**Backpack surveillance drone for fire-watch crews**

**Who needs it and why**
- Small wildfire crews must see over the next ridge without calling an aircraft.
- We want the first drones with crews this season, and expect to change details after each batch.

**What it is**
- A fixed-wing electric drone with a steerable camera, carried in a backpack, thrown by hand and landed on grass.

**Targets**
- Payload: 0.91 kg of sensors, camera included.
- Flight: 2 hours at a mean draw of 120 W. The battery is 21.6 V nominal, to suit the crews' chargers.
- Take-off mass: 4.2 kg with full payload.
- Packed: no piece longer than 750 mm.
- Pack to launch: 3 minutes, one person, at most one hand tool.
- Stall speed: 13 m/s or less at full payload.
- Strength: a 4 g pull-up and a 6 g landing, both at full payload.
- Each control surface holds 0.4 N·m about its hinge.
- Camera: heat and daylight pictures, all round, from the horizon to straight down.
- Weather: light rain, 0 to 45 °C.

**Must fit**
- Our smoke-spotting computer: a 54 × 56 mm card, 24 mm high with its heat sink, 12 V, 10 W.

**Volume, cost and maker**
- 60 a year.
- Build cost: $6,000 without the sensors. Tooling: $10,000 for the whole aircraft.
- Maker: a small-batch prototype shop. It has no room or staff for fibre lay-up and no extraction for drilling fibre composites. Its largest plastic piece is 420 mm long.

**Design reasoning**

**A two-metre wing in a 750 mm pack**

I start with energy. Two hours at 120 W is 240 Wh. Eighteen 21700 cells, six in series, hold 21.6 V × 13.5 Ah = 292 Wh. Using 85% of that leaves 248 Wh, or 2.1 h. The pack weighs 1.29 kg, the heaviest thing on board. Computer, radio, autopilot and cameras take about 25 W, so the propeller may have 95 W.

That settles the span. At 4.2 kg and 15 m/s, an aircraft with a 0.57 m² wing of 2,134 mm span has about 2.36 N of profile drag (coefficient 0.03) and 1.0 N of induced drag. 3.36 N × 15 m/s = 50 W, or 84 W from the battery at 60% efficiency. A 1.5 m span would need no splitting, since each half is 750 mm. But its induced drag is twice as large and costs another 25 W, which breaks the 120 W limit.

So each half-wing, 1,067 mm long with the tongue that latches it to the body, must be shortened. Loose plug-in panels would work, but they add joints and connectors to close in the field, against a three-minute limit. I let the wing telescope instead. Two segments a side would each be about 560 mm, too long for the shop, so there are three, the longest skin being 378 mm. Each slide moves 300 mm and overlaps by 62 mm. A stowed half-wing is 467 mm long.

Tapered skins can't guide each other along a stroke, so nested carbon tubes do. A 15.9 mm joiner in the body enters a 17.9 mm inner spar, which runs in an acetal bush inside a 20.9 mm middle spar. A thinner set 75 mm behind takes the twist. In a 4 g pull-up at 5.3 kg, the mass I arrive at below, the skins of one side lift 43, 35 and 26 N. That makes 50 N·m at the root, and 50,000 / 157 mm³ = 318 MPa in the joiner, the most heavily stressed tube. The outer segment has no spar beyond its root. Two webs and the skin between them carry 4.4 N·m there, at about 5 MPa.

Sprung 8 mm buttons lock each slide, extended and stowed. A nylon skin grows about 0.04 mm per kelvin along its length and the carbon hardly at all, so the outward stops stand 2.5 mm beyond the locks. Otherwise a wing in the sun might not reach its hole.

**Shells without moulds or lay-up**

A laminated shell would be lightest, but the shop can't lay one up. Moulds for the handed wing and tail shells would not fit into $10,000. I therefore sinter the shells in PA12, which needs no tooling and lets me change them between batches. Wing skins are 0.8 mm thick with hoops or ribs printed in, and are built leading edge down so that the layers run along the span. The body is 1.1 mm thick. It is too long for one piece, so the nose is bonded on in a lap.

Straight things are bought or sawn. The boom needs cross holes for its screw, its peg and the tail rods, so it is a 22 × 0.6 mm tube in 7075 aluminium, not carbon. Flat metal plates are laser-cut, and the spinner, its backplate, the collet and the boom socket are turned. The phenolic trays and the glass-fibre power board must come ready drilled.

**Tail, propeller and controls**

A V-tail has two panels where a plain tail has three, and they rise at 41°, clear of the grass. Boom and tail plug into the body and are held by one M4 screw.

A pusher propeller would give the camera a clean view ahead, but the boom leaves the body exactly there. I put the propeller in front, with blades that fold back for landing. The motor, at 450 rpm/V, gives 0.021 N·m per ampere, so 30 A gives about 0.6 N·m. A 3 m/s climb at 5.3 kg needs about 380 W of the 648 W that 30 A supplies. The motor's own two ball bearings carry the propeller.

Each control surface has a servo rated at 0.4 N·m, with a 12 mm arm. The horn pins stand 14.5 mm from the aileron hinge and 13 mm from the tail hinge, so 0.48 and 0.43 N·m reach the surfaces.

**A camera that hangs where we land**

To see all round, the turret must hang below the belly, by 53 mm. Fixed there, it would take the landing. Legs longer than that would add weight and drag and stand in the picture. So a lead screw draws the turret up 57 mm on two rails in about 10 s, and the aircraft slides on two stick-on polycarbonate skids with the ball 5 mm above their faces.

The payload weighs 8.9 N. The nut pulls 46 mm off centre on runners 40 mm long. On bare hard-anodised rails, with a friction coefficient of 0.2, that would take 8.9 / (1 - 2 × 0.2 × 46 / 40) = 16.5 N, more than the lift's rated 14 N. So the rails must also be coated with PTFE above their glued feet, which isn't in the model yet; with its coefficient of 0.1, the lift would need about 12 N.

Pan and tilt are direct-drive gimbal motors with paired bearings. A 0.1 kg head that is 5 mm off balance needs 0.005 N·m, against 0.012 N·m rated at the tilt. A slip ring lets the pan turn endlessly.

**Leads, assembly and service**

Wing, boom and tail panels make contact through spring pins on flat pads as they go on. Inside each wing a coiled lead follows the 600 mm of travel. The turret's lead leaves the frame at mid-stroke height, so both ends of the lift need the same length.

The shop fits rails, boom socket and nose to the body first, then motor, power board and trays, then lift and turret, and screws the wing box over them with three M4 screws. Taking the box off gives access to the computer and autopilot. Inner and middle skins, tip caps and bushes are screwed, so a gritty wing comes apart. The battery lifts out under a hatch with one thumb screw.

**Against the brief**

The model doesn't yet have the rails' PTFE coating or places for the other sensors, nor a bungee hook, should the throws call for one. The drone isn't released until the coating is added, those places are designed, the cost is worked out, the tests below are passed and the buyer has answered on mass.

- Mass: missed. With full payload I estimate 5.3 kg, not 4.2 kg. With only the 0.2 kg turret it is 4.6 kg. This is the price of nylon shells. Laminated ones bought outside, ready drilled, would be lighter, but need moulds beyond the $10,000, and new ones when a shape changes. An estimate must first show that they save the 1.1 kg. Will the buyer pay for them, or take 5.3 kg and 1.7 h?
- Payload: missed. Lift and rails will carry 0.91 kg once the rails are coated, but the turret is only 0.2 kg of it. For the other 0.71 kg I must still work out which sensors they are, their mounts, leads and power supply, and where they keep the aircraft in balance.
- Two hours at 120 W: missed at full payload. Propeller power grows with mass to the power 1.5, so the draw is about 144 W and the flight 1.7 h, before the other sensors take any power. With the turret alone I expect 121 W and about 2 h. Shells light enough for 4.2 kg should cure this too: 84 + 25 = 109 W, or 2.3 h, with 11 W left for the other sensors, if the draw measured in cruise bears out my drag and efficiency.
- Battery voltage: met, 21.6 V.
- Packed length: met. The longest piece is the body with its spinner, 656 mm of the 750 mm allowed, with the blades folded back.
- Three minutes: to be tested. The only tool is a 3 mm hex key for the boom.
- Stall: to be tested. At 5.3 kg and a lift coefficient of 1.1 it is 11.6 m/s, a hard throw. The autopilot is set to keep the propeller still until it senses the throw. Throws of a 5.3 kg dummy must show whether one person reaches that speed; if not, the hand throw is missed and the buyer must be asked to accept a bungee. That needs a hook on the belly, a propeller that stays still until the cord has dropped out of its disc, and room in the three minutes.
- 4 g: to be proof-loaded, with the joiner at 318 MPa.
- 6 g landing: to be tested, on the turret's carriage first.
- Hinge moment: met, 0.43 N·m at the weaker pair against 0.4 N·m.
- Camera: the travel is met, endless pan and 10° above level to straight down. Dead ahead it looks through the propeller disc, so the all-round picture is still to be tested. Trial pictures must show whether smoke can be made out there; if not, the buyer must be asked whether crews can look ahead with the motor stopped.
- Rain and heat: to be tested. A foam hatch seal, felt wipers at the wing mouths and a drained baffle behind the air inlet serve the first, the 2.5 mm overrun the second.
- Computer: met for room and power. The 54 × 56 mm card, 24 mm high, has its own place on the tray, a fan and a 12 V, 2 A supply, whose loads add up to 23.5 of 24 W. Its cooling at 45 °C is to be tested.
- Plastic pieces: met, 378 mm at most, where the shop can make 420 mm.
- Cost: not costed. Sintered shells, bought tubes, sawn bar and laser-cut plates serve it. I must still work out the build against $6,000, the tooling, which has no moulds, against $10,000, and the printing hours for 60 a year and a start this season.

One more weak spot is balance. I estimate the balance point at 93 mm behind the root's leading edge and the neutral point at 107 mm, so a payload may not move it back beyond about 95 mm. Before release the first must be weighed and the second confirmed in flight.

design.py (build123d, millimetres) builds the pieces and their assembly, and ends with product, the parts list, where each made piece names the folder of its shop programs. Its other words: bodies: what moves as one, the first standing still; joins: how the copies of a body hold; joints: a tree, each at 0 in the pose drawn; stops: copies that meet at the end of a range; loops: pins that close a linkage; couples: gears, screws, belts and cables; springs: their two ends; cables: drawn only; order: each copy with the way it comes from, and how far; show: about six seconds of the product at work; yearly: how many are made in a year; spec: the ratings, loads, sizes and flows of such a product; drives: what moves each axis; tools: tool points with their payload; balances: it walks, flies, swims or balances; unit: two parts of one bought reducer or screw. Part 1 of 4:

FILE: design.py
"""Backpack surveillance drone: telescoping wing, V-tail, folding propeller and camera turret.

x runs forward from the wing's root leading edge, y to the left tip, z up from the turret's underside.
Airframe shells are built on that datum, tail pieces on the boom's axis, all others on their own.
Handed pieces are drawn for the left side; a side is +1 (left) or -1 (right).
"""
import functools
import math

from build123d import *


CUT = Mode.SUBTRACT
FAR = 1200  # beyond any piece
BOND = 0.1  # glue line
LEAD_IN = 0.4
M3_CLEAR, M4_CLEAR, M4_WELL = 3.4, 4.5, 8
M4_WASHER = (4.3, 9, 0.8)  # ISO 7089: bore, outside, thickness
M3_INSERT, M4_INSERT = (4, 4), (5, 6)  # diameter, length
SMALL_PILOT, SMALL_CLEAR, PILOT_DEPTH = 1.7, 2.5, 8.7  # for 2.2 tapping screws
SUNK_HEAD = 3.8  # of a countersunk 2.2 tapping screw
M3_SUNK_HEAD = 6.72  # ISO 10642
ROD_TAP = (3, 6.5, 2.5, 8.5)  # thread, depth, drill, drilled depth

# Wing: pairs run from the centre line to the tip
HALF_SPAN = 1067
LEAD_X = (0, -45)
CHORD = (328, 226)
CHORD_Z = (166.5, 175.5)
THICKNESS = (50.5, 39.5)
CAMBER = 0.04
SKIN = 0.8
INNER, MIDDLE, OUTER = range(3)
SLIDE_GAP, HOOP_DEPTH = 0.5, 1.5
STEP = SKIN + SLIDE_GAP  # each segment steps in by this all round, and is thinner by the hoops that surround it
ROOT_Y, INNER_MOUTH, MIDDLE_MOUTH = 14, 388, 728
OVERLAP, TRAVEL = 62, 300
OVERRUN = 2.5  # from each extended lock to its outward stop, for a warm skin outgrows its spar
MIDDLE_ROOT, OUTER_ROOT = INNER_MOUTH - OVERLAP, MIDDLE_MOUTH - OVERLAP
RIB_WEB, RIB_SPIGOT, SPIGOT_PLAY, RIB_RAMP = 1, 8, 0.2, (4, 1)  # a ramp is (length, depth)
MIDDLE_HEAD, OUTER_HEAD = MIDDLE_ROOT + 24, OUTER_ROOT + 38  # where each sliding rib meets its skin
RIB_HOLES = ((-70, 16), (-204, 13), (-225, 9))  # x, diameter
HOOP_COUNT, HOOP_PITCH, HOOP_WIDTH = 5, 60, 2
MOUTH_FRAME, MOUTH_FLARE, FRAME_ENDS = 40, (3, 1.2), (3, 25)  # ends: from the leading and the trailing edge
WIPER_WIDTH, WIPER_BACK, WIPER_ENDS = 6, 3.5, (0.04, 0.96)
SKIN_SCREW, SKIN_SCREW_SINK, SKIN_SCREWS_X, SKIN_BOSS = 6.5, 0.1, (-55, -192), (5.4, 7.5)
SKIN_SCREWS = {INNER: (ROOT_Y + RIB_SPIGOT / 2, SKIN_SCREWS_X, (1, -1)), MIDDLE: (MIDDLE_HEAD + RIB_SPIGOT / 2, SKIN_SCREWS_X, (1, -1)),
               OUTER: (HALF_SPAN - RIB_WEB - RIB_SPIGOT / 2, (-90, -165), (1,))}  # y, xs, upper and lower face
OUTER_RIBS, OUTER_WEBS_X, OUTER_RIB_HOLES = (770, 850, 960), (-115, -85), (15, 19)  # holes for the rear spar and the lead
STRINGERS_X, STRINGER_DEPTH = (-58, -155), 3
LEAD_LANE_X, LEAD_SLOT = -150, (9, 4)  # way of the coiled servo lead
LEAD_CUPS = {MIDDLE: (13, 400), OUTER: (16.5, 776)}  # bore, y of the floor
PITOT_Y, PITOT_D, PITOT_LENGTH, PITOT_SEAT, PITOT_FOOT = 175, 4, 100, 3.5, (2.6, 6)  # it reaches past the air that the wing dams up
HOSE_D, HOSE_BACK, HOSE_HOLE = 2, 4.6, 5
AIRSPEED_SENSOR, AIRSPEED_SENSOR_AT = (18, 8, 12), (-27, 169)  # x, z

# Nested spars of roll-wrapped carbon tube, ground outside, as (diameter, wall)
SPAR_X, REAR_SPAR_X, SPAR_Z = -100, -175, 183
JOINER, INNER_SPAR, MIDDLE_SPAR = (15.9, 0.95), (17.9, 0.95), (20.9, 0.45)
REAR_JOINER, INNER_REAR_SPAR, MIDDLE_REAR_SPAR = (7.8, 0.9), (8.8, 0.4), (10, 0.5)
JOINER_LENGTH, REAR_JOINER_LENGTH = 200, 140
SLEEVE_WALL, SLEEVE_BORE, SLEEVE_PLAY = 1.2, 21, 0.4  # the main sleeve is reamed, the rear one has play
BUSH, BUSH_FLANGE = (18.05, 19.95, 45), (26, 1)  # bore, outside, length under the flange of an 18 x 20 bush as fitted
BUSH_SCREW, BUSH_SCREW_R, BUSH_PILOT = (2.9, 9.5, 5.5, 2.4), 14.6, 2.3  # screw: diameter, length, head diameter, head height
INNER_PLUG = (15.85, 12, 19.8, OVERLAP - BUSH[2], 13)  # spigot d, length, head d, length, bore
MIDDLE_PLUG, SPAR_VENT = (19.8, 10), 4
SPAR_STOP, STOP_FLOOR, STOP_SCREWS = (23, 18, 8), 3, ((5.5, 0), (-5.5, 0))  # stop: diameter, diameter of its nose, length
INNER_SPAR_END, MIDDLE_SPAR_END = INNER_MOUTH + OVERRUN - INNER_PLUG[3], MIDDLE_MOUTH + OVERRUN

# Slide locks and root latches share flange, spring and seat; heights count from the flange's top
LOCK_BACK, LOCK_PAD, LOCK_DISH = 9, 15, (18, 1.2)  # dish: radius, depth
LOCK_AT = {MIDDLE: (-134, MIDDLE_HEAD - LOCK_BACK, 198.2), OUTER: (-122, OUTER_HEAD - LOCK_BACK, 194.5)}  # each on a track of its own
BUTTON_D, BUTTON_HEIGHT, BUTTON_TRAVEL, BUTTON_TRACK = 8, 7, 4, 5
BUTTON_RAMP = 0.6  # once pressed, the button rides under the skin on this
LATCH_X, LATCH_Y, LATCH_Z = -75, 7, 186.5
LATCH_LAND, LATCH_CONE, LATCH_STEM, LATCH_TRAVEL = (7, 3.5), 0.7, (4.5, 21.5), 3.2
FLANGE_D, FLANGE_T, PLUNGER_PLAY = 10, 1.5, 0.4
SPRING_D, SPRING_WIRE, SPRING_COILS, SPRING_FITTED, SPRING_FREE = 6, 0.5, 8, 14, 20
GUIDE_D, SEAT_D, SEAT_T, SEAT_GUIDE = 4.5, 11.5, 3, 6
SEAT_DROP = FLANGE_T + SPRING_FITTED
TONGUE_WIDTH, TONGUE_TIP, TONGUE_Z, TONGUE_RAMP = 20, 0.5, (LATCH_Z + 1.5, LATCH_Z + 4.8), (3.3, 2.3)
DISH_D = 24
WING_PIN = 0.5  # stands out of the socket with the wing home; the rest of the stroke follows the play of the latch
WING_SOCKET, WING_PLUG_DEPTH = (18, 9 + WING_PIN, 8), 6
WING_CONTACTS, CONTACT_PAD, CONTACT_PIN = [(x, z) for x in (-5, 0, 5) for z in (-2, 2)], 3, (1, 1)  # sprung pins on flat pads

# Control surfaces; a hinge is (x, z, bevel of each face)
AILERON_HINGE, AILERON_Y, AILERON_RANGE = (-195, 189, 9), MIDDLE_MOUTH + 2, 20
AILERON_RAMP = (6, 2.2)  # centres the aileron as it enters the middle segment
AILERON_KNUCKLES = (750, 900, 1045)
HINGE_GAP = 1.9
WIRE_D, WIRE_HOLE = 1.5, 1.8
PIVOT_BUSH = (1.53, 3, 2)  # bore, outside, length; in each moving knuckle and horn
KNUCKLE_D, KNUCKLE_LENGTH, KNUCKLE_PLAYS = 5, 6, (0.3, 1, 1)  # the first station alone locates the surface
KNUCKLE_REACH = 1.5 * KNUCKLE_LENGTH + KNUCKLE_PLAYS[0]
LINK, ARM, HORN_T, HORN_EYE = 45, 12, 2, 5.2  # pushrod between pins, servo arm, horn
AILERON_SERVO = (AILERON_HINGE[0] + LINK, 790, 186.5)  # middle of the arm's hub
HORN_RIB = 30
CLEVIS_D, CLEVIS_LENGTH, CLEVIS_SLOT, CLEVIS_LEAF, PUSHROD_LENGTH = 4.4, 20, (15, 2.2), 0.5, 25
SERVO_X, SERVO_Y, SERVO_T = (-7, 23), (3, 33), 10  # case, from the arm's hub
SERVO_SCREWS, SERVO_LUG_T = ((-10.5, 18), (26.5, 18)), 1.5
BAY_X, BAY_Y, BAY_SEAT, BAY_LEDGE = (-16, 32), (-11, 38), 4, 1.5  # servo bay
POST_D, COVER_FLOOR = 6.4, 2.5

# Tail: y runs along a panel from the boom's axis
BOOM, BOOM_Z, BOOM_X = (22, 0.6), 124.5, (-700, -303.5)
SLEEVE_D, SLEEVE_X = 28, (-703, -474)
TAIL_ANGLE, TAIL_SPAN = 41, 279
TAIL_LEAD_X, TAIL_TRAIL_X, TAIL_THICKNESS = (-469, -614), -772, 0.08
TAIL_HINGE, TAIL_KNUCKLES = (-706, 0, 10), (28, 145, 260)
TAIL_THROW, TAIL_TRIM = 25, 9  # the cambered wing cruises with this much up trim, and the full throw is left beyond it
RUDDERVATOR_ROOT = (10, 37)  # y at the hinge and at the trailing edge
TAIL_SERVO = (TAIL_HINGE[0] + LINK, 48, 1)
TAIL_RIBS = (130, 205)
TAIL_ROD_X, TAIL_ROD_D, TAIL_ROD_Y = {1: -604, -1: -596}, 6, (-11.5, 138)
TAIL_SCREW_Y = -13.2
TAIL_DOWEL_X, TAIL_DOWEL, TAIL_DOWEL_Y = -510, (3, 16), 8
TAIL_LEAD_HOLE_X, TAIL_LEAD_HOLE = -619, 8.2
PANEL_CONNECTOR_D, PANEL_SOCKET_Y, PANEL_PLUG_LENGTH = 8, (7, 13.4), 8
SOCKET_D, SOCKET_BORE, SOCKET_DEPTH, SOCKET_FLOOR = 24, 22.2, 75, 2
SOCKET_FLANGE = (26, 1.5)
TAIL_PLUG_LENGTH, TAIL_SOCKET_T, TAIL_SOCKET_NECK = 10, 5, 12
BOOM_SCREW_X, BOOM_SCREW_Z, BOOM_SCREW_HOLE = -336, 140.5, 4.2
BOOM_PEG_X, BOOM_PEG, BOOM_PEG_FOOT, BOOM_KEYWAY = -366, (3, 8), 5, 3.1
SPACER_ENDS, SPACER_WEB, SPACER_WAYS = (10, 16), 4, (6.3, 5.5)  # ways for the leads: y, diameter

# Pod rows: x, half width, bottom, top, widest line, fullness above, fullness below
POD_ROWS = [
    (-372, 16, 107, 158, 128, 2.0, 2.0),
    (-366, 25, 103, 169, 135, 2.1, 2.0),
    (-355, 35, 97, 179, 140, 2.3, 2.0),
    (-335, 46, 86, 188, 142, 2.5, 2.1),
    (-300, 55, 67, 196, 138, 2.6, 2.4),
    (-262, 60, 49, 202, 132, 2.6, 2.6),
    (-170, 62, 48, 209, 128, 2.6, 2.6),
    (-70, 62, 48, 208, 128, 2.6, 2.6),
    (10, 60, 50, 202, 128, 2.5, 2.6),
    (75, 57, 58, 195, 129, 2.4, 2.5),
    (140, 50, 76, 186, 132, 2.3, 2.3),
    (180, 42, 87, 180, 135, 2.1, 2.1),
    (215, 32, 102, 171, 138, 2.0, 2.0),
    (240, 23, 116, 162, 139, 2.0, 2.0),
]
POD_END, NOSE_END, THRUST_Z = POD_ROWS[0][0], POD_ROWS[-1][0], POD_ROWS[-1][4]
WALL, BELLY_Z = 1.1, 53
SPLIT_X, LAP = 4, 10  # the pod is longer than the printer, so its nose is bonded on
FRAMES_X, FRAME_T, FRAME_DEPTH, BEAM_Z = (-17, -118, -266), 2, 8, 132
SADDLE_X, SADDLE_Z, BOX_FOOT_Z, SEAM = (-315, -8), 168, 152, 0.3
DECK_X, DECK_WIDTH, DECK_BAR = (-302, -25), 84, 10  # openings under the wing
BOX_WEB_X, BOX_POST_D, BOX_FLOOR = (-268, -15), 10.4, 3
BOX_HOLES = ((-47, 172, 22), (-205, 175, 24), (-238, 172, 20))  # x, z, diameter
INLET_WIDTH, INLET_Z = 38, (90.5, 94.5)
BAFFLE_X, BAFFLE_TOP, DRAIN_D = 176, 110, 3  # turns the air up on to the motor and sheds the rain
PHASE_D, PHASE_PITCH, PHASE_WAY = 3.5, 3.8, (12, 4.6)  # the motor's leads, and their way through baffle and tunnel
PHASE_Z, TUNNEL_START, TUNNEL_LENGTH, TUNNEL_SLOPE = 99, (203, 101.5), 23, 27
OUTLETS_X, OUTLET = (-292, -301, -310), (5, 26)
SKID_X, FRONT_SKID_X, SKID_WIDTH, SKID_T = (-255, -101), (-33, 32), 36, 1
HATCH_END, HATCH_Z, HATCH_SLOPE = 168, 190, 10  # the seat falls forward from this height at x = 0
OPENING_X, OPENING_WIDTH, OPENING_CORNER = (18.5, 158), 70, 12
GASKET_WIDTH, GASKET_T, GASKET_REBATE, HATCH_GAP = 3, 3, 1.3, 0.7  # the foam is squeezed by a third
HATCH_SCREW_X, HATCH_SCREW_Z, HATCH_INSERT_Z = 10.5, 199, 186.5
HATCH_TONGUE = (3, 16, (174, 176))  # reach, width, z
SWITCH_X, SWITCH_Z, SWITCH_D = -222, 201.5, 8

# Equipment
BATTERY, BATTERY_X, BATTERY_CORNER = (130, 66, 74), 84, 11
TRAY_T, PAD_T = 1.5, 4
BATTERY_TRAY_Z, BATTERY_TRAY, BATTERY_TRAY_SCREWS = 89, (128, 64), ((-58, 27), (-58, -27), (56, 19), (56, -19))
BATTERY_WINDOW = (-41, 32, 38)  # x, length, width
BATTERY_Z = BATTERY_TRAY_Z + TRAY_T + PAD_T
STRAPS_X, STRAP = (42, 122), (16, 1)
XT60, XT60_AT, ARCH_Z = (16, 16, 8), (17, 0, 174), 179.5  # the mating face lies just behind the pack
PIGTAIL_X, PULL_LOOP = 18, (16, 50, 16)
ESC, ESC_X = (45, 24, 10), 89
BOARD_X, BOARD_Z, BOARD_T, BOARD_PATTERN = 38, 64, 1.6, 30.5
BOARD_OUTLINE, BOARD_CORNER = ((-52, 34), (-22, 22)), 3
BOARD_LEADS = {"battery +": (-46, 17), "battery -": (-46, -17), "motor +": (-24, -1), "motor -": (-24, -11)}
BOARD_SOCKETS = {"autopilot": (0, -18), "servos": (27, 17), "payload": (27, -17), "switch": (-24, 18)}
AVIONICS_X, AVIONICS_Z, AVIONICS_TRAY = -192, 74, (136, 76)
AVIONICS_SCREWS = [(x, y) for x in (-62, 62) for y in (-33, 33)]
AVIONICS_TOP = AVIONICS_Z + TRAY_T
AUTOPILOT, AUTOPILOT_X = (40, 50, 14), -146
AUTOPILOT_SOCKETS = {"motor": (14, -18), "power": (14, -6), "lift": (14, 6), "servo rail": (14, 18), "Left": (0, 18), "Right": (0, -18),
                     "computer": (-14, -18), "tail": (-14, -6), "receiver": (-14, 18)}
COMPUTER, COMPUTER_X, RADIO, RADIO_X = (54, 56), -197, (30, 56), -243
COMPUTER_SOCKETS = {"autopilot": (22, -14), "turret": (22, 0), "power": (22, 14), "radio": (-22, 0), "fan": (-22, 14)}
CARD_EDGE, STANDOFF, SOCKET = 3.5, 10, (5, 10, 4)
CARD_Z = AVIONICS_TOP + STANDOFF
SINK_TOP, FAN, FAN_SCREWS = 24, (30, 7), ((12, 12), (-12, -12))
RADIO_CAN, ANTENNA_Y, ANTENNA = 8, 14, (9, 52)
SMA = (6.35, 0.706, 5)  # SMA thread 1/4-36: diameter, pitch, length
RECEIVER, RECEIVER_X, SHELF_Z = (24, 24, 9), -286, 140

# Propeller drive; turned pieces have z along the shaft
FIREWALL_X, FIREWALL_D, FIREWALL_T, FIREWALL_KEY = 234, 44, 3, (3, 1.5)
FIREWALL_SCREWS, FIREWALL_LUG = [(x, y) for x in (-6, 6) for y in (-16.5, 16.5)], 8.6
VENT_R, VENT_D = 13, 6  # four, through motor, firewall and backplate
MOTOR_D, MOTOR_LENGTH, SHAFT_D, SHAFT_LENGTH = 35, 46, 5, 22
MOTOR_HOLES, MOTOR_THREAD = ((12.5, 0), (-12.5, 0), (0, 9.5), (0, -9.5)), 6  # the standard 19 x 25 cross
MOTOR_BOSS_HOLE = 10
BACKPLATE_X, BACKPLATE_T, BACKPLATE_SPIGOT, HUB_D = 241, 1.5, (41.9, 2), 15
SPINNER_D, SPINNER_LAND, SPINNER_LENGTH, SPINNER_TIP, SPINNER_ARC = 44, 4, 40, 6, 600
SPINNER_BORE, SPINNER_ROOM, SPINNER_SEAT = 42, (13, 32), 35  # room: least diameter, depth
SPINNER_X = BACKPLATE_X + BACKPLATE_T
SPINNER_SCREW = (2.5, 8, 2.7, 4.8)  # thread, length, hole, counterbore
COLLET_X, COLLET_LENGTH, COLLET_D, COLLET_CONE = 240, 34, 8, (10.4, 10)
COLLET_BORE, COLLET_SLIT, COLLET_THREAD, COLLET_PITCH = 16.5, (0.8, 13), 12, 1
YOKE_X, YOKE, PIVOT_R, PIVOT_D = 260, (58, 12, 8), 25, 3
BLADE_ROOT, BLADE_HEEL, FORK = 8, 3.5, (8.2, 4.6)  # fork: width, depth behind the pivot
BLADE_RAKE, BLADE_RANGE = 2, (-18, 71)
BLADE_ROWS = [(5, 7.4, 5.4, 5), (16, 12, 4.6, 34), (30, 18, 3.6, 33), (50, 21, 2.8, 25), (72, 21, 2.3, 19),
              (94, 19, 1.9, 16), (114, 16, 1.5, 13), (129, 13, 1.2, 12), (140, 8, 1, 11)]  # from the pivot, chord, thickness, pitch

# Turret: z counts from the floor, x and y from the pan axis
PAN_X, TILT_Z, TILT_POSE = -67, 29.5, 20
HEAD_R, HEAD_HALF, HEAD_FACE, HEAD_WALL, HEAD_BULKHEAD = 29.5, 17, 23, 1.3, 15
WINDOW_T, MAIN_WINDOW, MAIN_WINDOW_Z, SMALL_WINDOW = 1, (25, 12), 4.5, 7.5
SMALL_WINDOWS = ((9, -8.5), (-9, -8.5))  # y, z
THERMAL_LENS, DAY_LENS = 10, 6
THERMAL_CORE, DAY_CORE = (21, 8, 4), (8.5, 2.5, 1)  # square, depth, lens collar
LID_D, LID_T, LID_LEDGE = 44, 1.5, 1.5
LID_SCREW, LID_SCREW_R, LID_SCREW_ANGLES = (SUNK_HEAD, 9.5), 17.5, (135, 210, 285)  # head, length; from the line of sight upward
HEAD_CARDS_X, HEAD_CARD, HEAD_CARD_Y, CARD_GUIDE_Y = (-3, -9), (1, 20), (-7, 15.6), 11  # camera hub and gimbal controller
TILT_BEARING = (8, 16, 5)  # 688
TRUNNION_D, BEARING_SEAT = 8.005, 16.03  # k5; the seat has room for retaining compound
TRUNNION_BORE, TRUNNION_SHOULDER = 5, 10
CHEEK_Y, CHEEK_WIDTH = 17.5, 27
TABLE_Z, TABLE_D, TABLE_T = 66, 57, 2
CHEEK_PROFILE = [(0, 5), (19, 5), (27, 12), (31, 21), (31, 43), (TABLE_D / 2, 46), (TABLE_D / 2, TABLE_Z), (0, TABLE_Z)]
CHEEK_SCREWS, CHEEK_DUCT_Y = ((9, 22), (-9, 22)), 25.5
TILT_MOTOR_D, TILT_MOTOR_HALF, TILT_SCREWS, TILT_MOTOR_SEAT = 20, 4.5, 6, 20.05
TILT_RANGE, TILT_PILOT, TILT_LUG = (-10, 90), (22.6, 2.5), (3.5, 14)  # degrees below level; ring: diameter, height; lug: width, reach
PAN_MOTOR_D, PAN_ROTOR, PAN_STATOR, PAN_BORE, PAN_SCREWS = 35, 10, 6, 13, 13.5
COLLAR_D, COLLAR_Z, COLLAR_WALL, COLLAR_TOP, COLLAR_GAP = 61, 52, 1.2, 1.5, 1.2
PAN_TOP = TABLE_Z + TABLE_T + PAN_ROTOR + PAN_STATOR
PLATE_Z, PLATE, PLATE_T = PAN_TOP + COLLAR_TOP, (62, 70), 1.5
DAMPERS, DAMPER = [(x, y) for x in (-26, 26) for y in (-30, 30)], (8, 8)
SLIP_RING_D, SLIP_RING_FLANGE, SLIP_RING_ROTOR, SLIP_RING_SLEEVE = 12.5, (21, 1.5), 5, 8
SLIP_RING_SCREWS = ((6, 6), (-6, -6))

# Before a belly landing a lead screw draws the turret up two rails, until it lies inside its well
RETREAT = BELLY_Z + 4
RAILS, RAIL_D, RAIL_Z, RAIL_PLAY = ((39, 0), (-39, 0)), 6, (54.5, 166.5), 0.5
RUNNER, RUNNER_Z, WELL_Z, LINER_Z = (10, 14), (60, 100), 58, 82
CARRIAGE_D, CARRIAGE_WALL, CARRIAGE_HEIGHT = 75, 3.5, 12
LIFT_AT, LIFT_Z, LIFT_MOTOR, LIFT_BOSS = (-41, -21), 84.5, (10, 12, 29), 4  # an N20 gear motor hangs under its bracket
LIFT_MOTOR_SCREWS, BRACKET_SCREWS, BRACKET_Y, BRACKET_T = ((0, 4.5), (0, -4.5)), ((0, -10.5), (0, -16.5)), (-20, 7.5), 1.5
LIFT_SCREW, LIFT_PITCH, LIFT_NUT, LIFT_NUT_FLANGE, LIFT_NUT_Z = (4, 68), 0.7, (6, 6), (9, 1), 88.5


# ---------------------------------------------------------------- features

def about(middle, width):
    return middle - width / 2, middle + width / 2


def wider(span, by):
    return span[0] - by, span[1] + by


def between(pair, share):
    return pair[0] + (pair[1] - pair[0]) * share


ALL = about(0, 2 * FAR)


def block(xs, ys, zs, corner=0, mode=Mode.ADD):
    """A box between limits, its upright edges rounded by corner."""
    box = Solid.make_box(xs[1] - xs[0], ys[1] - ys[0], zs[1] - zs[0], Plane((xs[0], ys[0], zs[0])))
    add(box.fillet(corner, box.edges().filter_by(Axis.Z)) if corner else box, mode=mode)


def axis_of(*place):
    """The ends of the line that the one pair among x, y and z gives."""
    return [Vector(*(v[k] if isinstance(v, tuple) else v for v in place)) for k in (0, 1)]


def boss(d, x, y, z, mode=Mode.ADD):
    """A cylinder along the coordinate that is a pair."""
    start, end = axis_of(x, y, z)
    add(Solid.make_cylinder(d / 2, (end - start).length, Plane(start, z_dir=end - start)), mode=mode)


def bore(d, x, y, z, lead_in=0):
    """A hole along the coordinate that is a pair, chamfered where it starts."""
    boss(d, x, y, z, CUT)
    if lead_in:
        start, end = axis_of(x, y, z)
        add(Solid.make_cone(d / 2 + lead_in, d / 2, lead_in, Plane(start, z_dir=end - start)), mode=CUT)


def turned(profile, mode=Mode.ADD):
    """A profile of (radius, z) revolved about z."""
    with BuildSketch(Plane.XZ) as half:
        Polygon(*profile, align=None)
    revolve(half.sketch, Axis.Z, mode=mode)


def hexagon(flats, zs, mode=Mode.ADD):
    with BuildSketch(Plane.XY.offset(zs[0])) as outline:
        RegularPolygon(flats / 2, 6, major_radius=False)
    extrude(outline.sketch, zs[1] - zs[0], mode=mode)


def handed(part, side):
    return part if side > 0 else mirror(part, Plane.XZ)


def cross(radius):
    return [(radius, 0), (0, radius), (-radius, 0), (0, -radius)]


def card_holes(size):
    return [(x * (size[0] / 2 - CARD_EDGE), y * (size[1] / 2 - CARD_EDGE)) for x in (-1, 1) for y in (-1, 1)]


BOARD_HOLES = [(x, y) for x in about(0, BOARD_PATTERN) for y in about(0, BOARD_PATTERN)]


# ---------------------------------------------------------------- lofted bodies

def camber_line(share):
    return 1 - ((share - 0.4) / (0.4 if share < 0.4 else 0.6)) ** 2


def half_thickness(u, thickness):
    return 5 * thickness * (0.2969 * math.sqrt(u) - 0.126 * u - 0.3516 * u ** 2 + 0.2843 * u ** 3 - 0.1036 * u ** 4) + SKIN / 2 * u


def airfoil(lead, chord, thickness, camber, inset):
    """A NACA four-digit section behind the point lead, drawn in by inset and cut off where it is one skin thick."""
    def spot(t):
        return Vector(-t * t * chord, 0, camber * chord * camber_line(t * t) + math.copysign(half_thickness(t * t, thickness), t))

    last, beyond = 0.5, 1
    for _ in range(30):
        u = (last + beyond) / 2
        last, beyond = (u, beyond) if half_thickness(u, thickness) > 1.03 * inset + SKIN / 2 else (last, u)
    points = []
    for k in range(-14, 15):
        t = math.sqrt(last) * k / 14
        way = (spot(t + 1e-4) - spot(t - 1e-4)).normalized()
        points.append(Vector(lead) + spot(t) + Vector(-way.Z, 0, way.X) * inset)
    return Wire([Edge.make_spline(points, parameters=list(range(len(points)))), Edge.make_line(points[-1], points[0])])


def wing_station(y, segment=INNER):
    """The leading edge, chord and thickness that a segment's section is drawn in from."""
    share = y / HALF_SPAN
    return Vector(between(LEAD_X, share), y, between(CHORD_Z, share)), between(CHORD, share), between(THICKNESS, share) - 2 * HOOP_DEPTH * segment


def wing_section(y, segment, inset=0):
    return airfoil(*wing_station(y, segment), CAMBER, STEP * segment + inset)


def wing_body(y0, y1, segment, inset=0, ramp=None):
    """A segment between two stations, inset from its surface; a ramp tapers its inboard end."""
    start = [(y0, inset + ramp[1]), (y0 + ramp[0], inset)] if ramp else [(y0, inset)]
    return Solid.make_loft([wing_section(y, segment, depth) for y, depth in (*start, (y1, inset))], ruled=True)


def wing_z(x, y, segment=INNER, face=0):
    """The height of the mean line, or of the upper (+1) or lower (-1) face before it is drawn in."""
    lead, chord, thickness = wing_station(y, segment)
    u = (lead.X - x) / chord
    return lead.Z + CAMBER * chord * camber_line(u) + face * half_thickness(u, thickness)


def on_skin(x, y, segment, face=1):
    """A place on a segment's surface whose z axis points out of it."""
    behind, ahead = (Vector(at, y, wing_z(at, abs(y), segment, face)) for at in about(x, 1))
    out = (ahead - behind).normalized().rotate(Axis.Y, -90 * face)
    return Location(Plane((behind + ahead) / 2 - out * STEP * segment, x_dir=(0, -1, 0), z_dir=out))


def skin_screws(segment, side=1):
    y, xs, faces = SKIN_SCREWS[segment]
    return [on_skin(x, side * y, segment, face) * Pos(0, 0, -SKIN_SCREW_SINK) for face in faces for x in xs]


def tail_body(y0, y1, inset):
    def section(y):
        lead = between(TAIL_LEAD_X, y / TAIL_SPAN)
        chord = lead - TAIL_TRAIL_X
        return airfoil((lead, y, 0), chord, TAIL_THICKNESS * chord, 0, inset)
    return Solid.make_loft([section(y0), section(y1)], ruled=True)


def even(rows, count):
    """Rows at even steps, on curves that pass through the given ones and never overshoot them."""
    steps = [math.hypot(b[0] - a[0], 2 * max(abs(v - u) for u, v in zip(a[1:4], b[1:4]))) for a, b in zip(rows, rows[1:])]
    rates = [[(v - u) / h for u, v in zip(a, b)] for a, b, h in zip(rows, rows[1:], steps)]
    slopes = [rates[0], *([2 * p * q / (p + q) if p * q > 0 else 0 for p, q in zip(a, b)] for a, b in zip(rates, rates[1:])), rates[-1]]
    out = []
    for i in range(count):
        s, k = i * sum(steps) / (count - 1), 0
        while k < len(steps) - 1 and s > steps[k]:
            s, k = s - steps[k], k + 1
        t, h = s / steps[k], steps[k]
        out.append([(1 + 2 * t) * (1 - t) ** 2 * a + t * (1 - t) ** 2 * h * p + t * t * (3 - 2 * t) * b + t * t * (t - 1) * h * q
                    for a, b, p, q in zip(rows[k], rows[k + 1], slopes[k], slopes[k + 1])])
    return out


@functools.cache
def pod_body(inset):
    """The pod with its flat belly, drawn in all round by inset."""
    rows, sections = even(POD_ROWS, 30), []
    for k, (x, width, bottom, top, widest, above, below) in enumerate(rows):
        back, ahead = rows[max(k - 1, 0)], rows[min(k + 1, len(rows) - 1)]
        side, under, over = (inset * math.hypot(1, (ahead[i] - back[i]) / (ahead[0] - back[0])) for i in (1, 2, 3))
        points = []
        for step in range(24):
            c, s = math.cos(step * math.pi / 12), math.sin(step * math.pi / 12)
            full, height = (above, top - over - widest) if s > 0 else (below, widest - bottom - under)
            r = (abs(c) ** full + abs(s) ** full) ** (-1 / full)
            points.append(Vector(x, (width - side) * r * c, widest + height * r * s))
        sections.append(Wire([Edge.make_spline(points, periodic=True, parameters=list(range(25)))]))
    return Solid.make_loft(sections).cut(Solid.make_box(2 * FAR, 2 * FAR, BELLY_Z + inset, Plane((-FAR, -FAR, 0))))


def pod_part(inset, xs=ALL, zs=ALL):
    with BuildPart() as part:
        add(pod_body(inset))
        block(xs, ALL, zs, mode=Mode.INTERSECT)
    return part.part


def wing_roots(inset, start):
    """The room that both wing roots sweep on their way into the pod."""
    root = Solid.extrude(Pos(0, start - ROOT_Y) * Face(wing_section(ROOT_Y, INNER, inset)), (0, 70, 0))
    return [root, root.mirror(Plane.XZ)]


HATCH_SEAT = Pos(0, 0, HATCH_Z) * Rot(0, HATCH_SLOPE, 0)
GASKET_ENDS = [x / math.cos(math.radians(HATCH_SLOPE)) for x in OPENING_X]
GASKET_LENGTH = GASKET_ENDS[1] - GASKET_ENDS[0] + 0.5
GASKET_PLACE = HATCH_SEAT * Pos(between(GASKET_ENDS, 0.5), 0, -GASKET_REBATE)


def above_seat(xs, lift):
    """All that lies between two stations and more than lift above the hatch's sloping seat."""
    with BuildPart() as zone:
        with Locations(HATCH_SEAT):
            block(ALL, ALL, (lift, FAR))
        block(xs, ALL, ALL, mode=Mode.INTERSECT)
    return zone.part


# ---------------------------------------------------------------- hinges, servo bays and plungers

def hinge_zone(hinge, ys, face, wall=0):
    """The bevelled hinge gap and all beyond it, as seen from the fixed (+1) or the moving (-1) face."""
    x, z, height = hinge[0] + face * (HINGE_GAP / 2 + wall), hinge[1], 40
    lean = face * height * math.tan(math.radians(hinge[2]))
    with BuildPart() as zone:
        with BuildSketch(Plane.XZ.offset(-ys[0])):
            Polygon((x, z), (x + lean, z + height), (x - face * FAR, z + height), (x - face * FAR, z - height), (x + lean, z - height), align=None)
        extrude(amount=ys[1] - ys[0], dir=(0, 1, 0))
    return zone.part


def knuckles(hinge, stations, fixed):
    """At each station one moving knuckle with its bush lies between two fixed ones; each piece is notched for the other's."""
    notch, ys = about(0, KNUCKLE_D + 4 * SEAM), about(0, KNUCKLE_LENGTH)
    for station, play in zip(stations, KNUCKLE_PLAYS):
        outer = about(station, 2 * (KNUCKLE_LENGTH + play))
        own, other = (outer, [station]) if fixed else ([station], outer)
        with Locations(*[(hinge[0], y, hinge[1]) for y in other]):
            block(notch, wider(ys, play), wider(notch, 1), mode=CUT)
        with Locations(*[(hinge[0], y, hinge[1]) for y in own]):
            boss(KNUCKLE_D, 0, ys, 0)
            bore(WIRE_HOLE, 0, ys[::-1], 0)
            if not fixed:
                bore(PIVOT_BUSH[1] + BOND, 0, (ys[1], ys[1] - PIVOT_BUSH[2]), 0)


def horn(eye, foot):
    """A control horn from its foot, a row of (x, z), to the eye (x, y, z)."""
    x, y, z = eye
    with BuildSketch(Plane.XZ.offset(-y)) as plate:
        Polygon((x + HORN_EYE / 2, z), *foot, (x - HORN_EYE / 2, z), align=None)
    extrude(plate.sketch, HORN_T / 2, both=True)
    boss(HORN_EYE, x, about(y, HORN_T), z)
    bore(PIVOT_BUSH[1] + BOND, x, about(y, HORN_T), z)


def horn_rib(hinge, y):
    """Keeps a rib under the horn out of a control surface's hollow."""
    block((hinge[0] - HORN_RIB, hinge[0]), about(y, HORN_T + 0.4), ALL, mode=CUT)


def bay_frame(servo):
    """Keeps the rim of a servo bay and the servo's two posts out of a panel's hollow."""
    with Locations(servo):
        block(wider(BAY_X, SKIN), wider(BAY_Y, SKIN), (BAY_SEAT - 1, 30), 3 + SKIN, CUT)
        with Locations(*SERVO_SCREWS):
            boss(POST_D, 0, 0, (-30, -SERVO_LUG_T / 2), CUT)


def bay_opening(servo):
    with Locations(servo):
        block(BAY_X, BAY_Y, (BAY_SEAT, 30), 3, CUT)
        block(wider(BAY_X, -BAY_LEDGE), wider(BAY_Y, -BAY_LEDGE), (0, 30), 3 - BAY_LEDGE, CUT)
        with Locations(*SERVO_SCREWS):
            bore(SMALL_PILOT, 0, 0, (0, -7))


def servo_cover(outside, inside, servo):
    """A flush lid cut from a panel's skin; its two posts clamp the servo's lugs."""
    with BuildPart() as room:
        add(inside)
        with Locations(servo):
            block(wider(BAY_X, -SEAM - SKIN), wider(BAY_Y, -SEAM - SKIN), (-1, 30), 2, Mode.INTERSECT)
            block(BAY_X, BAY_Y, (-2, BAY_SEAT))
            with Locations(*SERVO_SCREWS):
                boss(POST_D, 0, 0, (-2, 30), CUT)
    with BuildPart() as cover:
        add(outside)
        with Locations(servo):
            block(wider(BAY_X, -SEAM), wider(BAY_Y, -SEAM), (SERVO_LUG_T / 2, 30), 3 - SEAM, Mode.INTERSECT)
        add(room.part, mode=CUT)
        with Locations(servo), Locations(*SERVO_SCREWS):
            bore(SMALL_CLEAR, 0, 0, (0, 30))
            bore(4.6, 0, 0, (SERVO_LUG_T / 2 + COVER_FLOOR, 30))
    return cover.part


def plunger_bore(d, height):
    """The stepped bore of a lock button or root latch, which is loaded from below."""
    bore(d + PLUNGER_PLAY, 0, 0, (0, height))
    bore(FLANGE_D + PLUNGER_PLAY, 0, 0, (-SEAT_DROP, 0))
    bore(SEAT_D + 2 * BOND, 0, 0, (-50, -SEAT_DROP))


# ---------------------------------------------------------------- wing

def behind_lead(y, back):
    return wing_station(y)[0] - (back, 0, 0)


def hoop_stations(mouth):
    return [mouth - OVERLAP - HOOP_WIDTH - HOOP_PITCH * k for k in range(HOOP_COUNT)]


def stiffeners(segment, mouth):
    """The hoops, mouth frame and lock track of a skin: they fill it up to the way that the next segment sweeps."""
    root, child = mouth - OVERLAP, segment + 1
    (lead, chord, _), (lock_x, lock_y, _) = wing_station(mouth), LOCK_AT[child]
    clear = wing_section(root, child, -SLIDE_GAP)
    flare = [wing_section(mouth - MOUTH_FLARE[0], child, -SLIDE_GAP), wing_section(mouth + BOND, child, -SLIDE_GAP - MOUTH_FLARE[1])]
    with BuildPart() as guides:
        for y in hoop_stations(mouth):
            block(ALL, about(y, HOOP_WIDTH), ALL)
        block((lead.X - chord + FRAME_ENDS[1], lead.X - FRAME_ENDS[0]), (mouth - MOUTH_FRAME, mouth), ALL)
        block(about(lock_x, BUTTON_TRACK), (lock_y - TRAVEL, mouth), (SPAR_Z, FAR))
        for y in (lock_y, lock_y - TRAVEL):
            boss(LOCK_PAD, lock_x, y, (SPAR_Z, FAR))
        add(Solid.make_loft([Pos(0, -TRAVEL) * clear, clear, *flare], ruled=True), mode=CUT)
    return guides.part


def lock_holes(segment):
    """The next segment locks both extended and stowed; each hole is dished for a fingertip."""
    x, y, _ = LOCK_AT[segment + 1]
    for at in (y, y - TRAVEL):
        bore(BUTTON_D + 3 * PLUNGER_PLAY, x, at, (SPAR_Z, FAR))
        with Locations(on_skin(x, at, segment) * Pos(0, 0, LOCK_DISH[0] - LOCK_DISH[1])):
            Sphere(LOCK_DISH[0], rotation=(90, 0, 0), mode=CUT)


def skin_screw_holes(segment):
    with Locations(*skin_screws(segment)):
        CounterSinkHole(SMALL_CLEAR / 2, SUNK_HEAD / 2, 2 * SKIN, 90)


def skin_screw_bosses(segment):
    """They reach through the spigot's play up to the skin."""
    with Locations(*skin_screws(segment)):
        boss(SKIN_BOSS[0], 0, 0, (-SKIN_BOSS[1], SKIN_SCREW_SINK - SKIN - BOND / 2))
        bore(SMALL_PILOT, 0, 0, (-SKIN_BOSS[1], 0))


@functools.cache
def make_inner_skin(side=1):
    x, y, z = behind_lead(PITOT_Y, PITOT_SEAT)
    with BuildPart() as room:
        add(wing_body(ROOT_Y - 1, INNER_MOUTH + 1, INNER, SKIN))
        add(stiffeners(INNER, INNER_MOUTH), mode=CUT)
        if side > 0:
            boss(2 * PITOT_D, (x, 0), y, z, CUT)
    with BuildPart() as skin:
        add(wing_body(ROOT_Y, INNER_MOUTH, INNER))
        add(room.part, mode=CUT)
        lock_holes(INNER)
        skin_screw_holes(INNER)
        if side > 0:
            boss(PITOT_FOOT[1], (x, 0), y, z)
            bore(PITOT_D + BOND, (x, 0), y, z)
            with Locations(*[behind_lead(at, HOSE_BACK) for at in hoop_stations(INNER_MOUTH) if at < PITOT_Y]):
                bore(HOSE_HOLE, 0, about(0, HOOP_WIDTH), 0)
    return handed(skin.part, side)


@functools.cache
def make_middle_skin(side=1):
    if side < 0:
        return handed(make_middle_skin(1), side)
    with BuildPart() as room:
        add(wing_body(MIDDLE_ROOT, MIDDLE_MOUTH + 1, MIDDLE, SKIN))
        add(stiffeners(MIDDLE, MIDDLE_MOUTH), mode=CUT)
    with BuildPart() as skin:
        add(wing_body(MIDDLE_HEAD, MIDDLE_MOUTH, MIDDLE))
        add(room.part, mode=CUT)
        lock_holes(MIDDLE)
        skin_screw_holes(MIDDLE)
    return skin.part


@functools.cache
def make_outer_skin(side=1):
    """Two webs and the skin between them are its spar; the root rib's saddle is bonded between the webs."""
    if side < 0:
        return handed(make_outer_skin(1), side)
    cut_from, start = AILERON_Y - 1, OUTER_HEAD + RIB_SPIGOT + BOND
    hollow = wing_body(OUTER_ROOT, HALF_SPAN, OUTER, SKIN)
    with BuildPart() as stringers:
        for x in STRINGERS_X:
            block(about(x, SKIN), (start, OUTER_RIBS[1]), (SPAR_Z, FAR))
        add(Pos(0, 0, -STRINGER_DEPTH) * hollow, mode=CUT)
    with BuildPart() as ribs:
        for y in OUTER_RIBS:
            block(ALL, about(y, SKIN), ALL)
            bore(RIB_HOLES[0][1], RIB_HOLES[0][0], about(y, SKIN), wing_z(RIB_HOLES[0][0], y))
        for x, d in zip((REAR_SPAR_X, LEAD_LANE_X), OUTER_RIB_HOLES):
            bore(d, x, ALL, SPAR_Z)
        block(OUTER_WEBS_X, ALL, ALL, mode=CUT)
        for x, end in zip(OUTER_WEBS_X, (HALF_SPAN - 2 * RIB_SPIGOT, OUTER_RIBS[1])):
            block(about(x, SKIN), (start, end + SKIN / 2), ALL)
    with BuildPart() as room:
        add(hollow)
        add(hinge_zone(AILERON_HINGE, (cut_from - SKIN, FAR), 1, SKIN), mode=CUT)
        add(ribs.part, mode=CUT)
        add(stringers.part, mode=CUT)
        bay_frame(AILERON_SERVO)
    with BuildPart() as skin:
        add(wing_body(OUTER_HEAD, HALF_SPAN - RIB_WEB, OUTER))
        add(hinge_zone(AILERON_HINGE, (cut_from, FAR), 1), mode=CUT)
        add(room.part, mode=CUT)
        bay_opening(AILERON_SERVO)
        with Locations(AILERON_SERVO):  # window for the pushrod
            block((-LINK, -LINK + 8), about(0, 7), (-ARM - 3.2, -ARM + 8), mode=CUT)
        knuckles(AILERON_HINGE, AILERON_KNUCKLES, fixed=True)
        skin_screw_holes(OUTER)
    return skin.part


def make_aileron(side=1):
    x, (_, y, z), start = AILERON_HINGE[0], AILERON_SERVO, AILERON_Y + AILERON_RAMP[0]
    with BuildPart() as room:
        add(wing_body(start, HALF_SPAN - SKIN, OUTER, SKIN))
        add(hinge_zone(AILERON_HINGE, ALL, -1, SKIN), mode=CUT)
        horn_rib(AILERON_HINGE, y)
        for at, d in ((x - 12, 12), (x - 25, 10), (x - 36, 7)):  # the powder leaves by these
            boss(d, at, (AILERON_Y, start), wing_z(at, start))
    with BuildPart() as aileron:
        add(wing_body(AILERON_Y, HALF_SPAN, OUTER, ramp=AILERON_RAMP))
        add(hinge_zone(AILERON_HINGE, ALL, -1), mode=CUT)
        add(room.part, mode=CUT)
        horn((x, y, z - ARM), ((x - 2, z - 2), (x - 8, z - 2), (x - 8, z - ARM)))
        knuckles(AILERON_HINGE, AILERON_KNUCKLES, fixed=False)
    return handed(aileron.part, side)


def make_tip_cap(side=1):
    ys = (HALF_SPAN - RIB_WEB - RIB_SPIGOT, HALF_SPAN - RIB_WEB)
    with BuildPart() as cap:
        add(wing_body(*ys, OUTER, SKIN + SPIGOT_PLAY))
        add(wing_body(*wider(ys, 1), OUTER, 2 * SKIN + SPIGOT_PLAY), mode=CUT)
        add(hinge_zone(AILERON_HINGE, ALL, 1, SKIN + 1), mode=CUT)
        add(wing_body(ys[1], HALF_SPAN, OUTER))
        add(hinge_zone(AILERON_HINGE, ALL, 1), mode=CUT)
        skin_screw_bosses(OUTER)
    return handed(cap.part, side)


def make_wing_servo_cover(side=1):
    return handed(servo_cover(*(wing_body(OUTER_ROOT, HALF_SPAN, OUTER, t) for t in (0, SKIN)), AILERON_SERVO), side)


ROOT_WEB_Y = ROOT_Y + 1.5 * RIB_WEB


def make_inner_rib(side=1):
    stowed = MIDDLE_ROOT - TRAVEL
    with BuildPart() as room:
        add(wing_body(ROOT_WEB_Y, stowed, INNER, 2 * SKIN + SPIGOT_PLAY))
        for x in about(LATCH_X, TONGUE_WIDTH - 6):  # stiffeners behind the tongue, with a hole for the airspeed lead
            block(about(x, FRAME_T), ALL, ALL, mode=CUT)
            boss(3, about(x, FRAME_T), ROOT_WEB_Y + 3.5, AIRSPEED_SENSOR_AT[1])
        for x in SKIN_SCREWS_X:  # roots of the screws' bosses
            for zs in ((0, wing_z(x, ROOT_Y) - 10), (wing_z(x, ROOT_Y) + 10, FAR)):
                block(about(x, 2 * FRAME_T), (0, SKIN_SCREWS[INNER][0]), zs, mode=CUT)
    with BuildPart() as rib:
        add(wing_body(ROOT_Y, ROOT_Y + RIB_SPIGOT, INNER, SKIN + SPIGOT_PLAY))
        add(room.part, mode=CUT)
        skin_screw_bosses(INNER)
        for x, (d, _), end in ((SPAR_X, INNER_SPAR, stowed - BUSH_FLANGE[1]), (REAR_SPAR_X, INNER_REAR_SPAR, stowed)):
            boss(d + 4, x, (ROOT_Y, end), SPAR_Z)
            bore(d + 2 * BOND, x, (end, ROOT_Y), SPAR_Z, LEAD_IN)
        with Locations((LEAD_LANE_X, ROOT_Y, SPAR_Z)):
            block(about(0, WING_SOCKET[0] + 2), (0, 4), about(0, WING_SOCKET[2] + 2))
            block(about(0, WING_SOCKET[0] + 2 * BOND), (0, 4), about(0, WING_SOCKET[2] + 2 * BOND), mode=CUT)
        for x, _, d in BOX_HOLES:
            bore(d - 6, x, (ROOT_Y, ROOT_WEB_Y), wing_z(x, ROOT_Y))
        # Tongue with a keyhole: its ramp cams the latch down, and the latch's land springs up behind the slot
        with BuildSketch(Plane.YZ.offset(LATCH_X)):
            low, high = TONGUE_Z
            Polygon((TONGUE_TIP + TONGUE_RAMP[0], low), (ROOT_WEB_Y, low), (ROOT_WEB_Y, high), (TONGUE_TIP, high), (TONGUE_TIP, low + TONGUE_RAMP[1]), align=None)
        extrude(amount=TONGUE_WIDTH / 2, both=True)
        bore(LATCH_LAND[0] + 2 * PLUNGER_PLAY, LATCH_X, LATCH_Y, TONGUE_Z)
        block(about(LATCH_X, LATCH_STEM[0] + 2 * SEAM), (0, LATCH_Y), TONGUE_Z, mode=CUT)
    return handed(rib.part, side)


def sliding_rib(segment, root, head, sleeve_end, bores, webs=()):
    """The closed root of a sliding segment: the lock's housing, a sleeve round each middle spar, and a cup that takes the lead's coil."""
    (lock_x, lock_y, _), (cup, floor), end = LOCK_AT[segment], LEAD_CUPS[segment], head + RIB_SPIGOT
    spars = list(zip((SPAR_X, REAR_SPAR_X), bores))
    with BuildPart() as room:
        add(wing_body(root + RIB_WEB, head - 3, segment, SKIN, RIB_RAMP))
        add(wing_body(head - 3, end + 1, segment, 2 * SKIN + SPIGOT_PLAY))
        boss(SEAT_D + 2.2, lock_x, lock_y, ALL, CUT)
        for x in (SPAR_X, REAR_SPAR_X, *webs):
            block(about(x, SLEEVE_WALL), ALL, ALL, mode=CUT)
    with BuildPart() as rib:
        add(wing_body(root, head, segment, ramp=RIB_RAMP))
        add(wing_body(head, end, segment, SKIN + SPIGOT_PLAY))
        add(room.part, mode=CUT)
        for x, d in spars:
            boss(d + 2 * SLEEVE_WALL, x, (root, sleeve_end), SPAR_Z)
            bore(d, x, (root, sleeve_end), SPAR_Z, LEAD_IN)
        for x, d in RIB_HOLES:
            bore(d, x, (root, root + RIB_WEB), wing_z(x, root))
        with Locations((LEAD_LANE_X, 0, SPAR_Z)):
            boss(cup + 2 * SKIN, 0, (root, floor + RIB_WEB), 0)
            boss(cup + 4.6, 0, (root, root + 2), 0)
            bore(cup, 0, (root, floor), 0, 1.5)
            block(about(0, LEAD_SLOT[0]), (floor, floor + RIB_WEB), about(0, LEAD_SLOT[1]), mode=CUT)  # passes the lead's plug; the lead is tied here
        with Locations(LOCK_AT[segment]):
            plunger_bore(BUTTON_D, 2 * BUTTON_HEIGHT)
    return rib.part


def make_middle_rib(side=1):
    ys = (BOND - BUSH_FLANGE[1], BUSH_SCREW[1])
    with BuildPart() as rib:
        add(sliding_rib(MIDDLE, MIDDLE_ROOT, MIDDLE_HEAD, OUTER_ROOT - TRAVEL, (MIDDLE_SPAR[0] + 2 * BOND, MIDDLE_REAR_SPAR[0] + 2 * BOND), SKIN_SCREWS_X))
        skin_screw_bosses(MIDDLE)
        with Locations((SPAR_X, MIDDLE_ROOT, SPAR_Z)):  # two screw heads hold the bush by its flange
            for x in about(0, 2 * BUSH_SCREW_R):
                boss(7, x, ys, 0)
                bore(BUSH_PILOT, x, ys, 0)
            bore(BUSH_FLANGE[0] + 2 * BOND, 0, (ys[0], 0), 0)
    return handed(rib.part, side)


def make_outer_rib(side=1):
    xs, ys = wider(OUTER_WEBS_X, -SKIN / 2 - BOND), (OUTER_HEAD + RIB_SPIGOT, MIDDLE_MOUTH)
    with BuildPart() as saddle:
        block(xs, ys, about(SPAR_Z, 22))
        block(wider(xs, -SLEEVE_WALL), ys, ALL, mode=CUT)
        for z in about(SPAR_Z, 12):
            block(xs, ys, about(z, SLEEVE_WALL))
        bore(SLEEVE_BORE + SLEEVE_WALL, SPAR_X, ys, SPAR_Z)
    with BuildPart() as rib:
        add(sliding_rib(OUTER, OUTER_ROOT, OUTER_HEAD, MIDDLE_MOUTH, (SLEEVE_BORE, MIDDLE_REAR_SPAR[0] + SLEEVE_PLAY)))
        add(saddle.part)
    return handed(rib.part, side)

def band(y, segment, insets, ends):
    """The outline of a strip that lies round part of a section."""
    outer, inner = (wing_section(y, segment, inset).edges().sort_by(SortBy.LENGTH)[-1].trim(*ends) for inset in insets)
    return Wire([outer, Edge.make_line(outer @ 1, inner @ 1), inner, Edge.make_line(inner @ 0, outer @ 0)])


def make_wiper(mouth, segment, side=1):
    with BuildPart() as wiper:
        add(Solid.make_loft([band(mouth - WIPER_BACK - back, segment + 1, (-SLIDE_GAP, 0), WIPER_ENDS) for back in (WIPER_WIDTH, 0)], ruled=True))
    return handed(wiper.part, side)


def tube(size, length):
    with BuildPart() as piece:
        with BuildSketch():
            Circle(size[0] / 2)
            Circle(size[0] / 2 - size[1], mode=CUT)
        extrude(amount=length)
    return piece.part


def make_joiner():
    return tube(JOINER, JOINER_LENGTH)


def make_rear_joiner():
    return tube(REAR_JOINER, REAR_JOINER_LENGTH)


def make_inner_spar():
    return tube(INNER_SPAR, INNER_SPAR_END - ROOT_Y)


def make_inner_rear_spar():
    return tube(INNER_REAR_SPAR, INNER_MOUTH - ROOT_Y)


def make_middle_spar():
    return tube(MIDDLE_SPAR, MIDDLE_SPAR_END - MIDDLE_ROOT)


def make_middle_rear_spar():
    return tube(MIDDLE_REAR_SPAR, MIDDLE_MOUTH - MIDDLE_ROOT)


def plug_profile(spigot, depth, head, length, hole):
    return [(hole / 2, -depth), (spigot / 2 - LEAD_IN, -depth), (spigot / 2, LEAD_IN - depth), (spigot / 2, 0), (head / 2, 0),
            (head / 2, length - LEAD_IN), (head / 2 - LEAD_IN, length), (hole / 2, length)]


def make_inner_spar_plug():
    with BuildPart() as plug:
        turned(plug_profile(*INNER_PLUG))
    return plug.part


def make_middle_spar_plug():
    d, length = MIDDLE_PLUG
    with BuildPart() as plug:
        boss(d, 0, 0, (-length, 0))
        chamfer(plug.edges().sort_by(Axis.Z)[0], LEAD_IN)
        bore(SPAR_VENT, 0, 0, ALL)
        with Locations(*STOP_SCREWS):
            bore(SMALL_PILOT, 0, 0, ALL)
    return plug.part


def make_spar_stop():
    """Keeps the outer segment on its spar; with the segment stowed, it is unscrewed through the open tip."""
    d, nose, length = SPAR_STOP
    with BuildPart() as stop:
        turned([(SPAR_VENT / 2, 0), (d / 2, 0), (d / 2, 2), (nose / 2, length), (SPAR_VENT / 2, length)])
        with Locations(*STOP_SCREWS):
            bore(SMALL_CLEAR, 0, 0, ALL)
            bore(4.6, 0, 0, (STOP_FLOOR, length))
    return stop.part


def plunger_foot(travel):
    """Spring guide and flange; the guide meets the seat's at the end of the travel."""
    end = SEAT_GUIDE + travel - SEAT_DROP
    return [(0, end), (GUIDE_D / 2 - LEAD_IN, end), (GUIDE_D / 2, end + LEAD_IN), (GUIDE_D / 2, -FLANGE_T), (FLANGE_D / 2, -FLANGE_T), (FLANGE_D / 2, 0)]


def chamfered_end(d, z, size=LEAD_IN):
    return [(d / 2, z - size), (d / 2 - size, z), (0, z)]


BUTTON_PROFILE = [*plunger_foot(BUTTON_TRAVEL), (BUTTON_D / 2, 0), *chamfered_end(BUTTON_D, BUTTON_HEIGHT, BUTTON_RAMP)]
LATCH_PROFILE = [*plunger_foot(LATCH_TRAVEL), (LATCH_LAND[0] / 2, 0), (LATCH_LAND[0] / 2, LATCH_LAND[1]), (LATCH_STEM[0] / 2, LATCH_LAND[1] + LATCH_CONE),
                 *chamfered_end(*LATCH_STEM)]
SEAT_PROFILE = [(0, -SEAT_T), (SEAT_D / 2, -SEAT_T), (SEAT_D / 2, 0), (GUIDE_D / 2, 0), *chamfered_end(GUIDE_D, SEAT_GUIDE)]


def make_lock_button():
    with BuildPart() as button:
        turned(BUTTON_PROFILE)
    return button.part


def make_root_latch():
    with BuildPart() as latch:
        turned(LATCH_PROFILE)
    return latch.part


def make_spring_seat():
    with BuildPart() as seat:
        turned(SEAT_PROFILE)
    return seat.part


def make_lock_spring():
    return tube((SPRING_D, SPRING_WIRE), SPRING_FITTED)


def hinge_wire(stations):
    with BuildPart() as wire:
        boss(WIRE_D, 0, 0, (0, stations[-1] - stations[0] + 2 * KNUCKLE_REACH))
    return wire.part


def make_aileron_wire():
    return hinge_wire(AILERON_KNUCKLES)


def make_wing_box():
    half = ROOT_Y - BOND
    ys = about(0, 2 * half)
    with BuildPart() as fairing:
        add(pod_part(0, wider(SADDLE_X, -SEAM), (SADDLE_Z, FAR)))
        add(pod_body(WALL), mode=CUT)
        add(wing_roots(-SEAM, half), mode=CUT)
    with BuildPart() as keel:
        for way in (-1, 1):
            block(BOX_WEB_X, about(way * (half - WALL / 2), WALL), (BOX_FOOT_Z, FAR))
        for x, z, d in BOX_HOLES:
            bore(d, x, ALL, z)
        for x in FRAMES_X:
            boss(BOX_POST_D, x, 0, (BOX_FOOT_Z, FAR))
            block(about(x, FRAME_T), ys, (BOX_FOOT_Z, FAR))
        with Locations((PAN_X, 0)), Locations(*RAILS):  # these tubes steady the turret's rails and stop its carriage
            zs = (RUNNER_Z[1] + RETREAT, RAIL_Z[1])
            block(about(0, FRAME_T), ys, zs)
            boss(RUNNER[0], 0, 0, zs)
            bore(RAIL_D + SEAM, 0, 0, zs, 2 * LEAD_IN)
        boss(JOINER[0] + 4, SPAR_X, ys, SPAR_Z)
        boss(REAR_JOINER[0] + 3, REAR_SPAR_X, ys, SPAR_Z)
        block(about(LATCH_X, TONGUE_WIDTH + 3), ys, (LATCH_Z - SEAT_DROP - SEAT_T, FAR))
        dish_z = LATCH_Z + LATCH_STEM[1] - LATCH_TRAVEL - 0.5
        boss(DISH_D + 2, LATCH_X, 0, (dish_z - 1, FAR))
        block(about(LEAD_LANE_X, WING_SOCKET[0] + 2.2), ys, about(SPAR_Z, WING_SOCKET[2] + 2.2))
        boss(SWITCH_D + 10, SWITCH_X, 0, (SWITCH_Z - BOX_FLOOR, FAR))
        add(pod_body(WALL / 2), mode=Mode.INTERSECT)
    with BuildPart() as box:
        add(fairing.part)
        add(keel.part)
        for x in FRAMES_X:
            bore(M4_CLEAR, x, 0, ALL)
            bore(M4_WELL, x, 0, (BOX_FOOT_Z + BOX_FLOOR, FAR))
        for x, (d, _) in ((SPAR_X, JOINER), (REAR_SPAR_X, REAR_JOINER)):
            bore(d + 2 * BOND, x, ys[::-1], SPAR_Z, LEAD_IN)
        bore(DISH_D, LATCH_X, 0, (dish_z, FAR))
        block(about(LATCH_X, TONGUE_WIDTH + 2 * SEAM), ys, wider(TONGUE_Z, SEAM), mode=CUT)
        with Locations(*[(LATCH_X, way * LATCH_Y, LATCH_Z) for way in (-1, 1)]):
            plunger_bore(LATCH_LAND[0], LATCH_LAND[1])
            bore(LATCH_STEM[0] + PLUNGER_PLAY, 0, 0, (0, FAR))
        with Locations(*[(LEAD_LANE_X, way * (ROOT_Y - WING_SOCKET[1] / 2), SPAR_Z) for way in (-1, 1)]):
            Box(WING_SOCKET[0] + 2 * BOND, WING_SOCKET[1], WING_SOCKET[2] + 2 * BOND, mode=CUT)
            bore(6, 0, 0, (-WING_SOCKET[2], 0))
        bore(SWITCH_D + 8, SWITCH_X, 0, (SWITCH_Z, FAR))
        bore(SWITCH_D + PLUNGER_PLAY, SWITCH_X, 0, ALL)
    return box.part


# ---------------------------------------------------------------- pod

def insert_hole(size, z):
    """The seat of a heat-set insert, with room under it for the screw's tip."""
    bore(size[0], 0, 0, (z, z - size[1]))
    bore(size[0] - 0.6, 0, 0, (z, z - size[1] - 2.5))


SOCKET_MOUTH = POD_END - SOCKET_FLANGE[1]
SOCKET_END = SOCKET_MOUTH + SOCKET_DEPTH + SOCKET_FLOOR
BOOM_INSERT_Z = BOOM_Z - SOCKET_D / 2 - 0.5
DAMPER_Z = PLATE_Z - DAMPER[1]
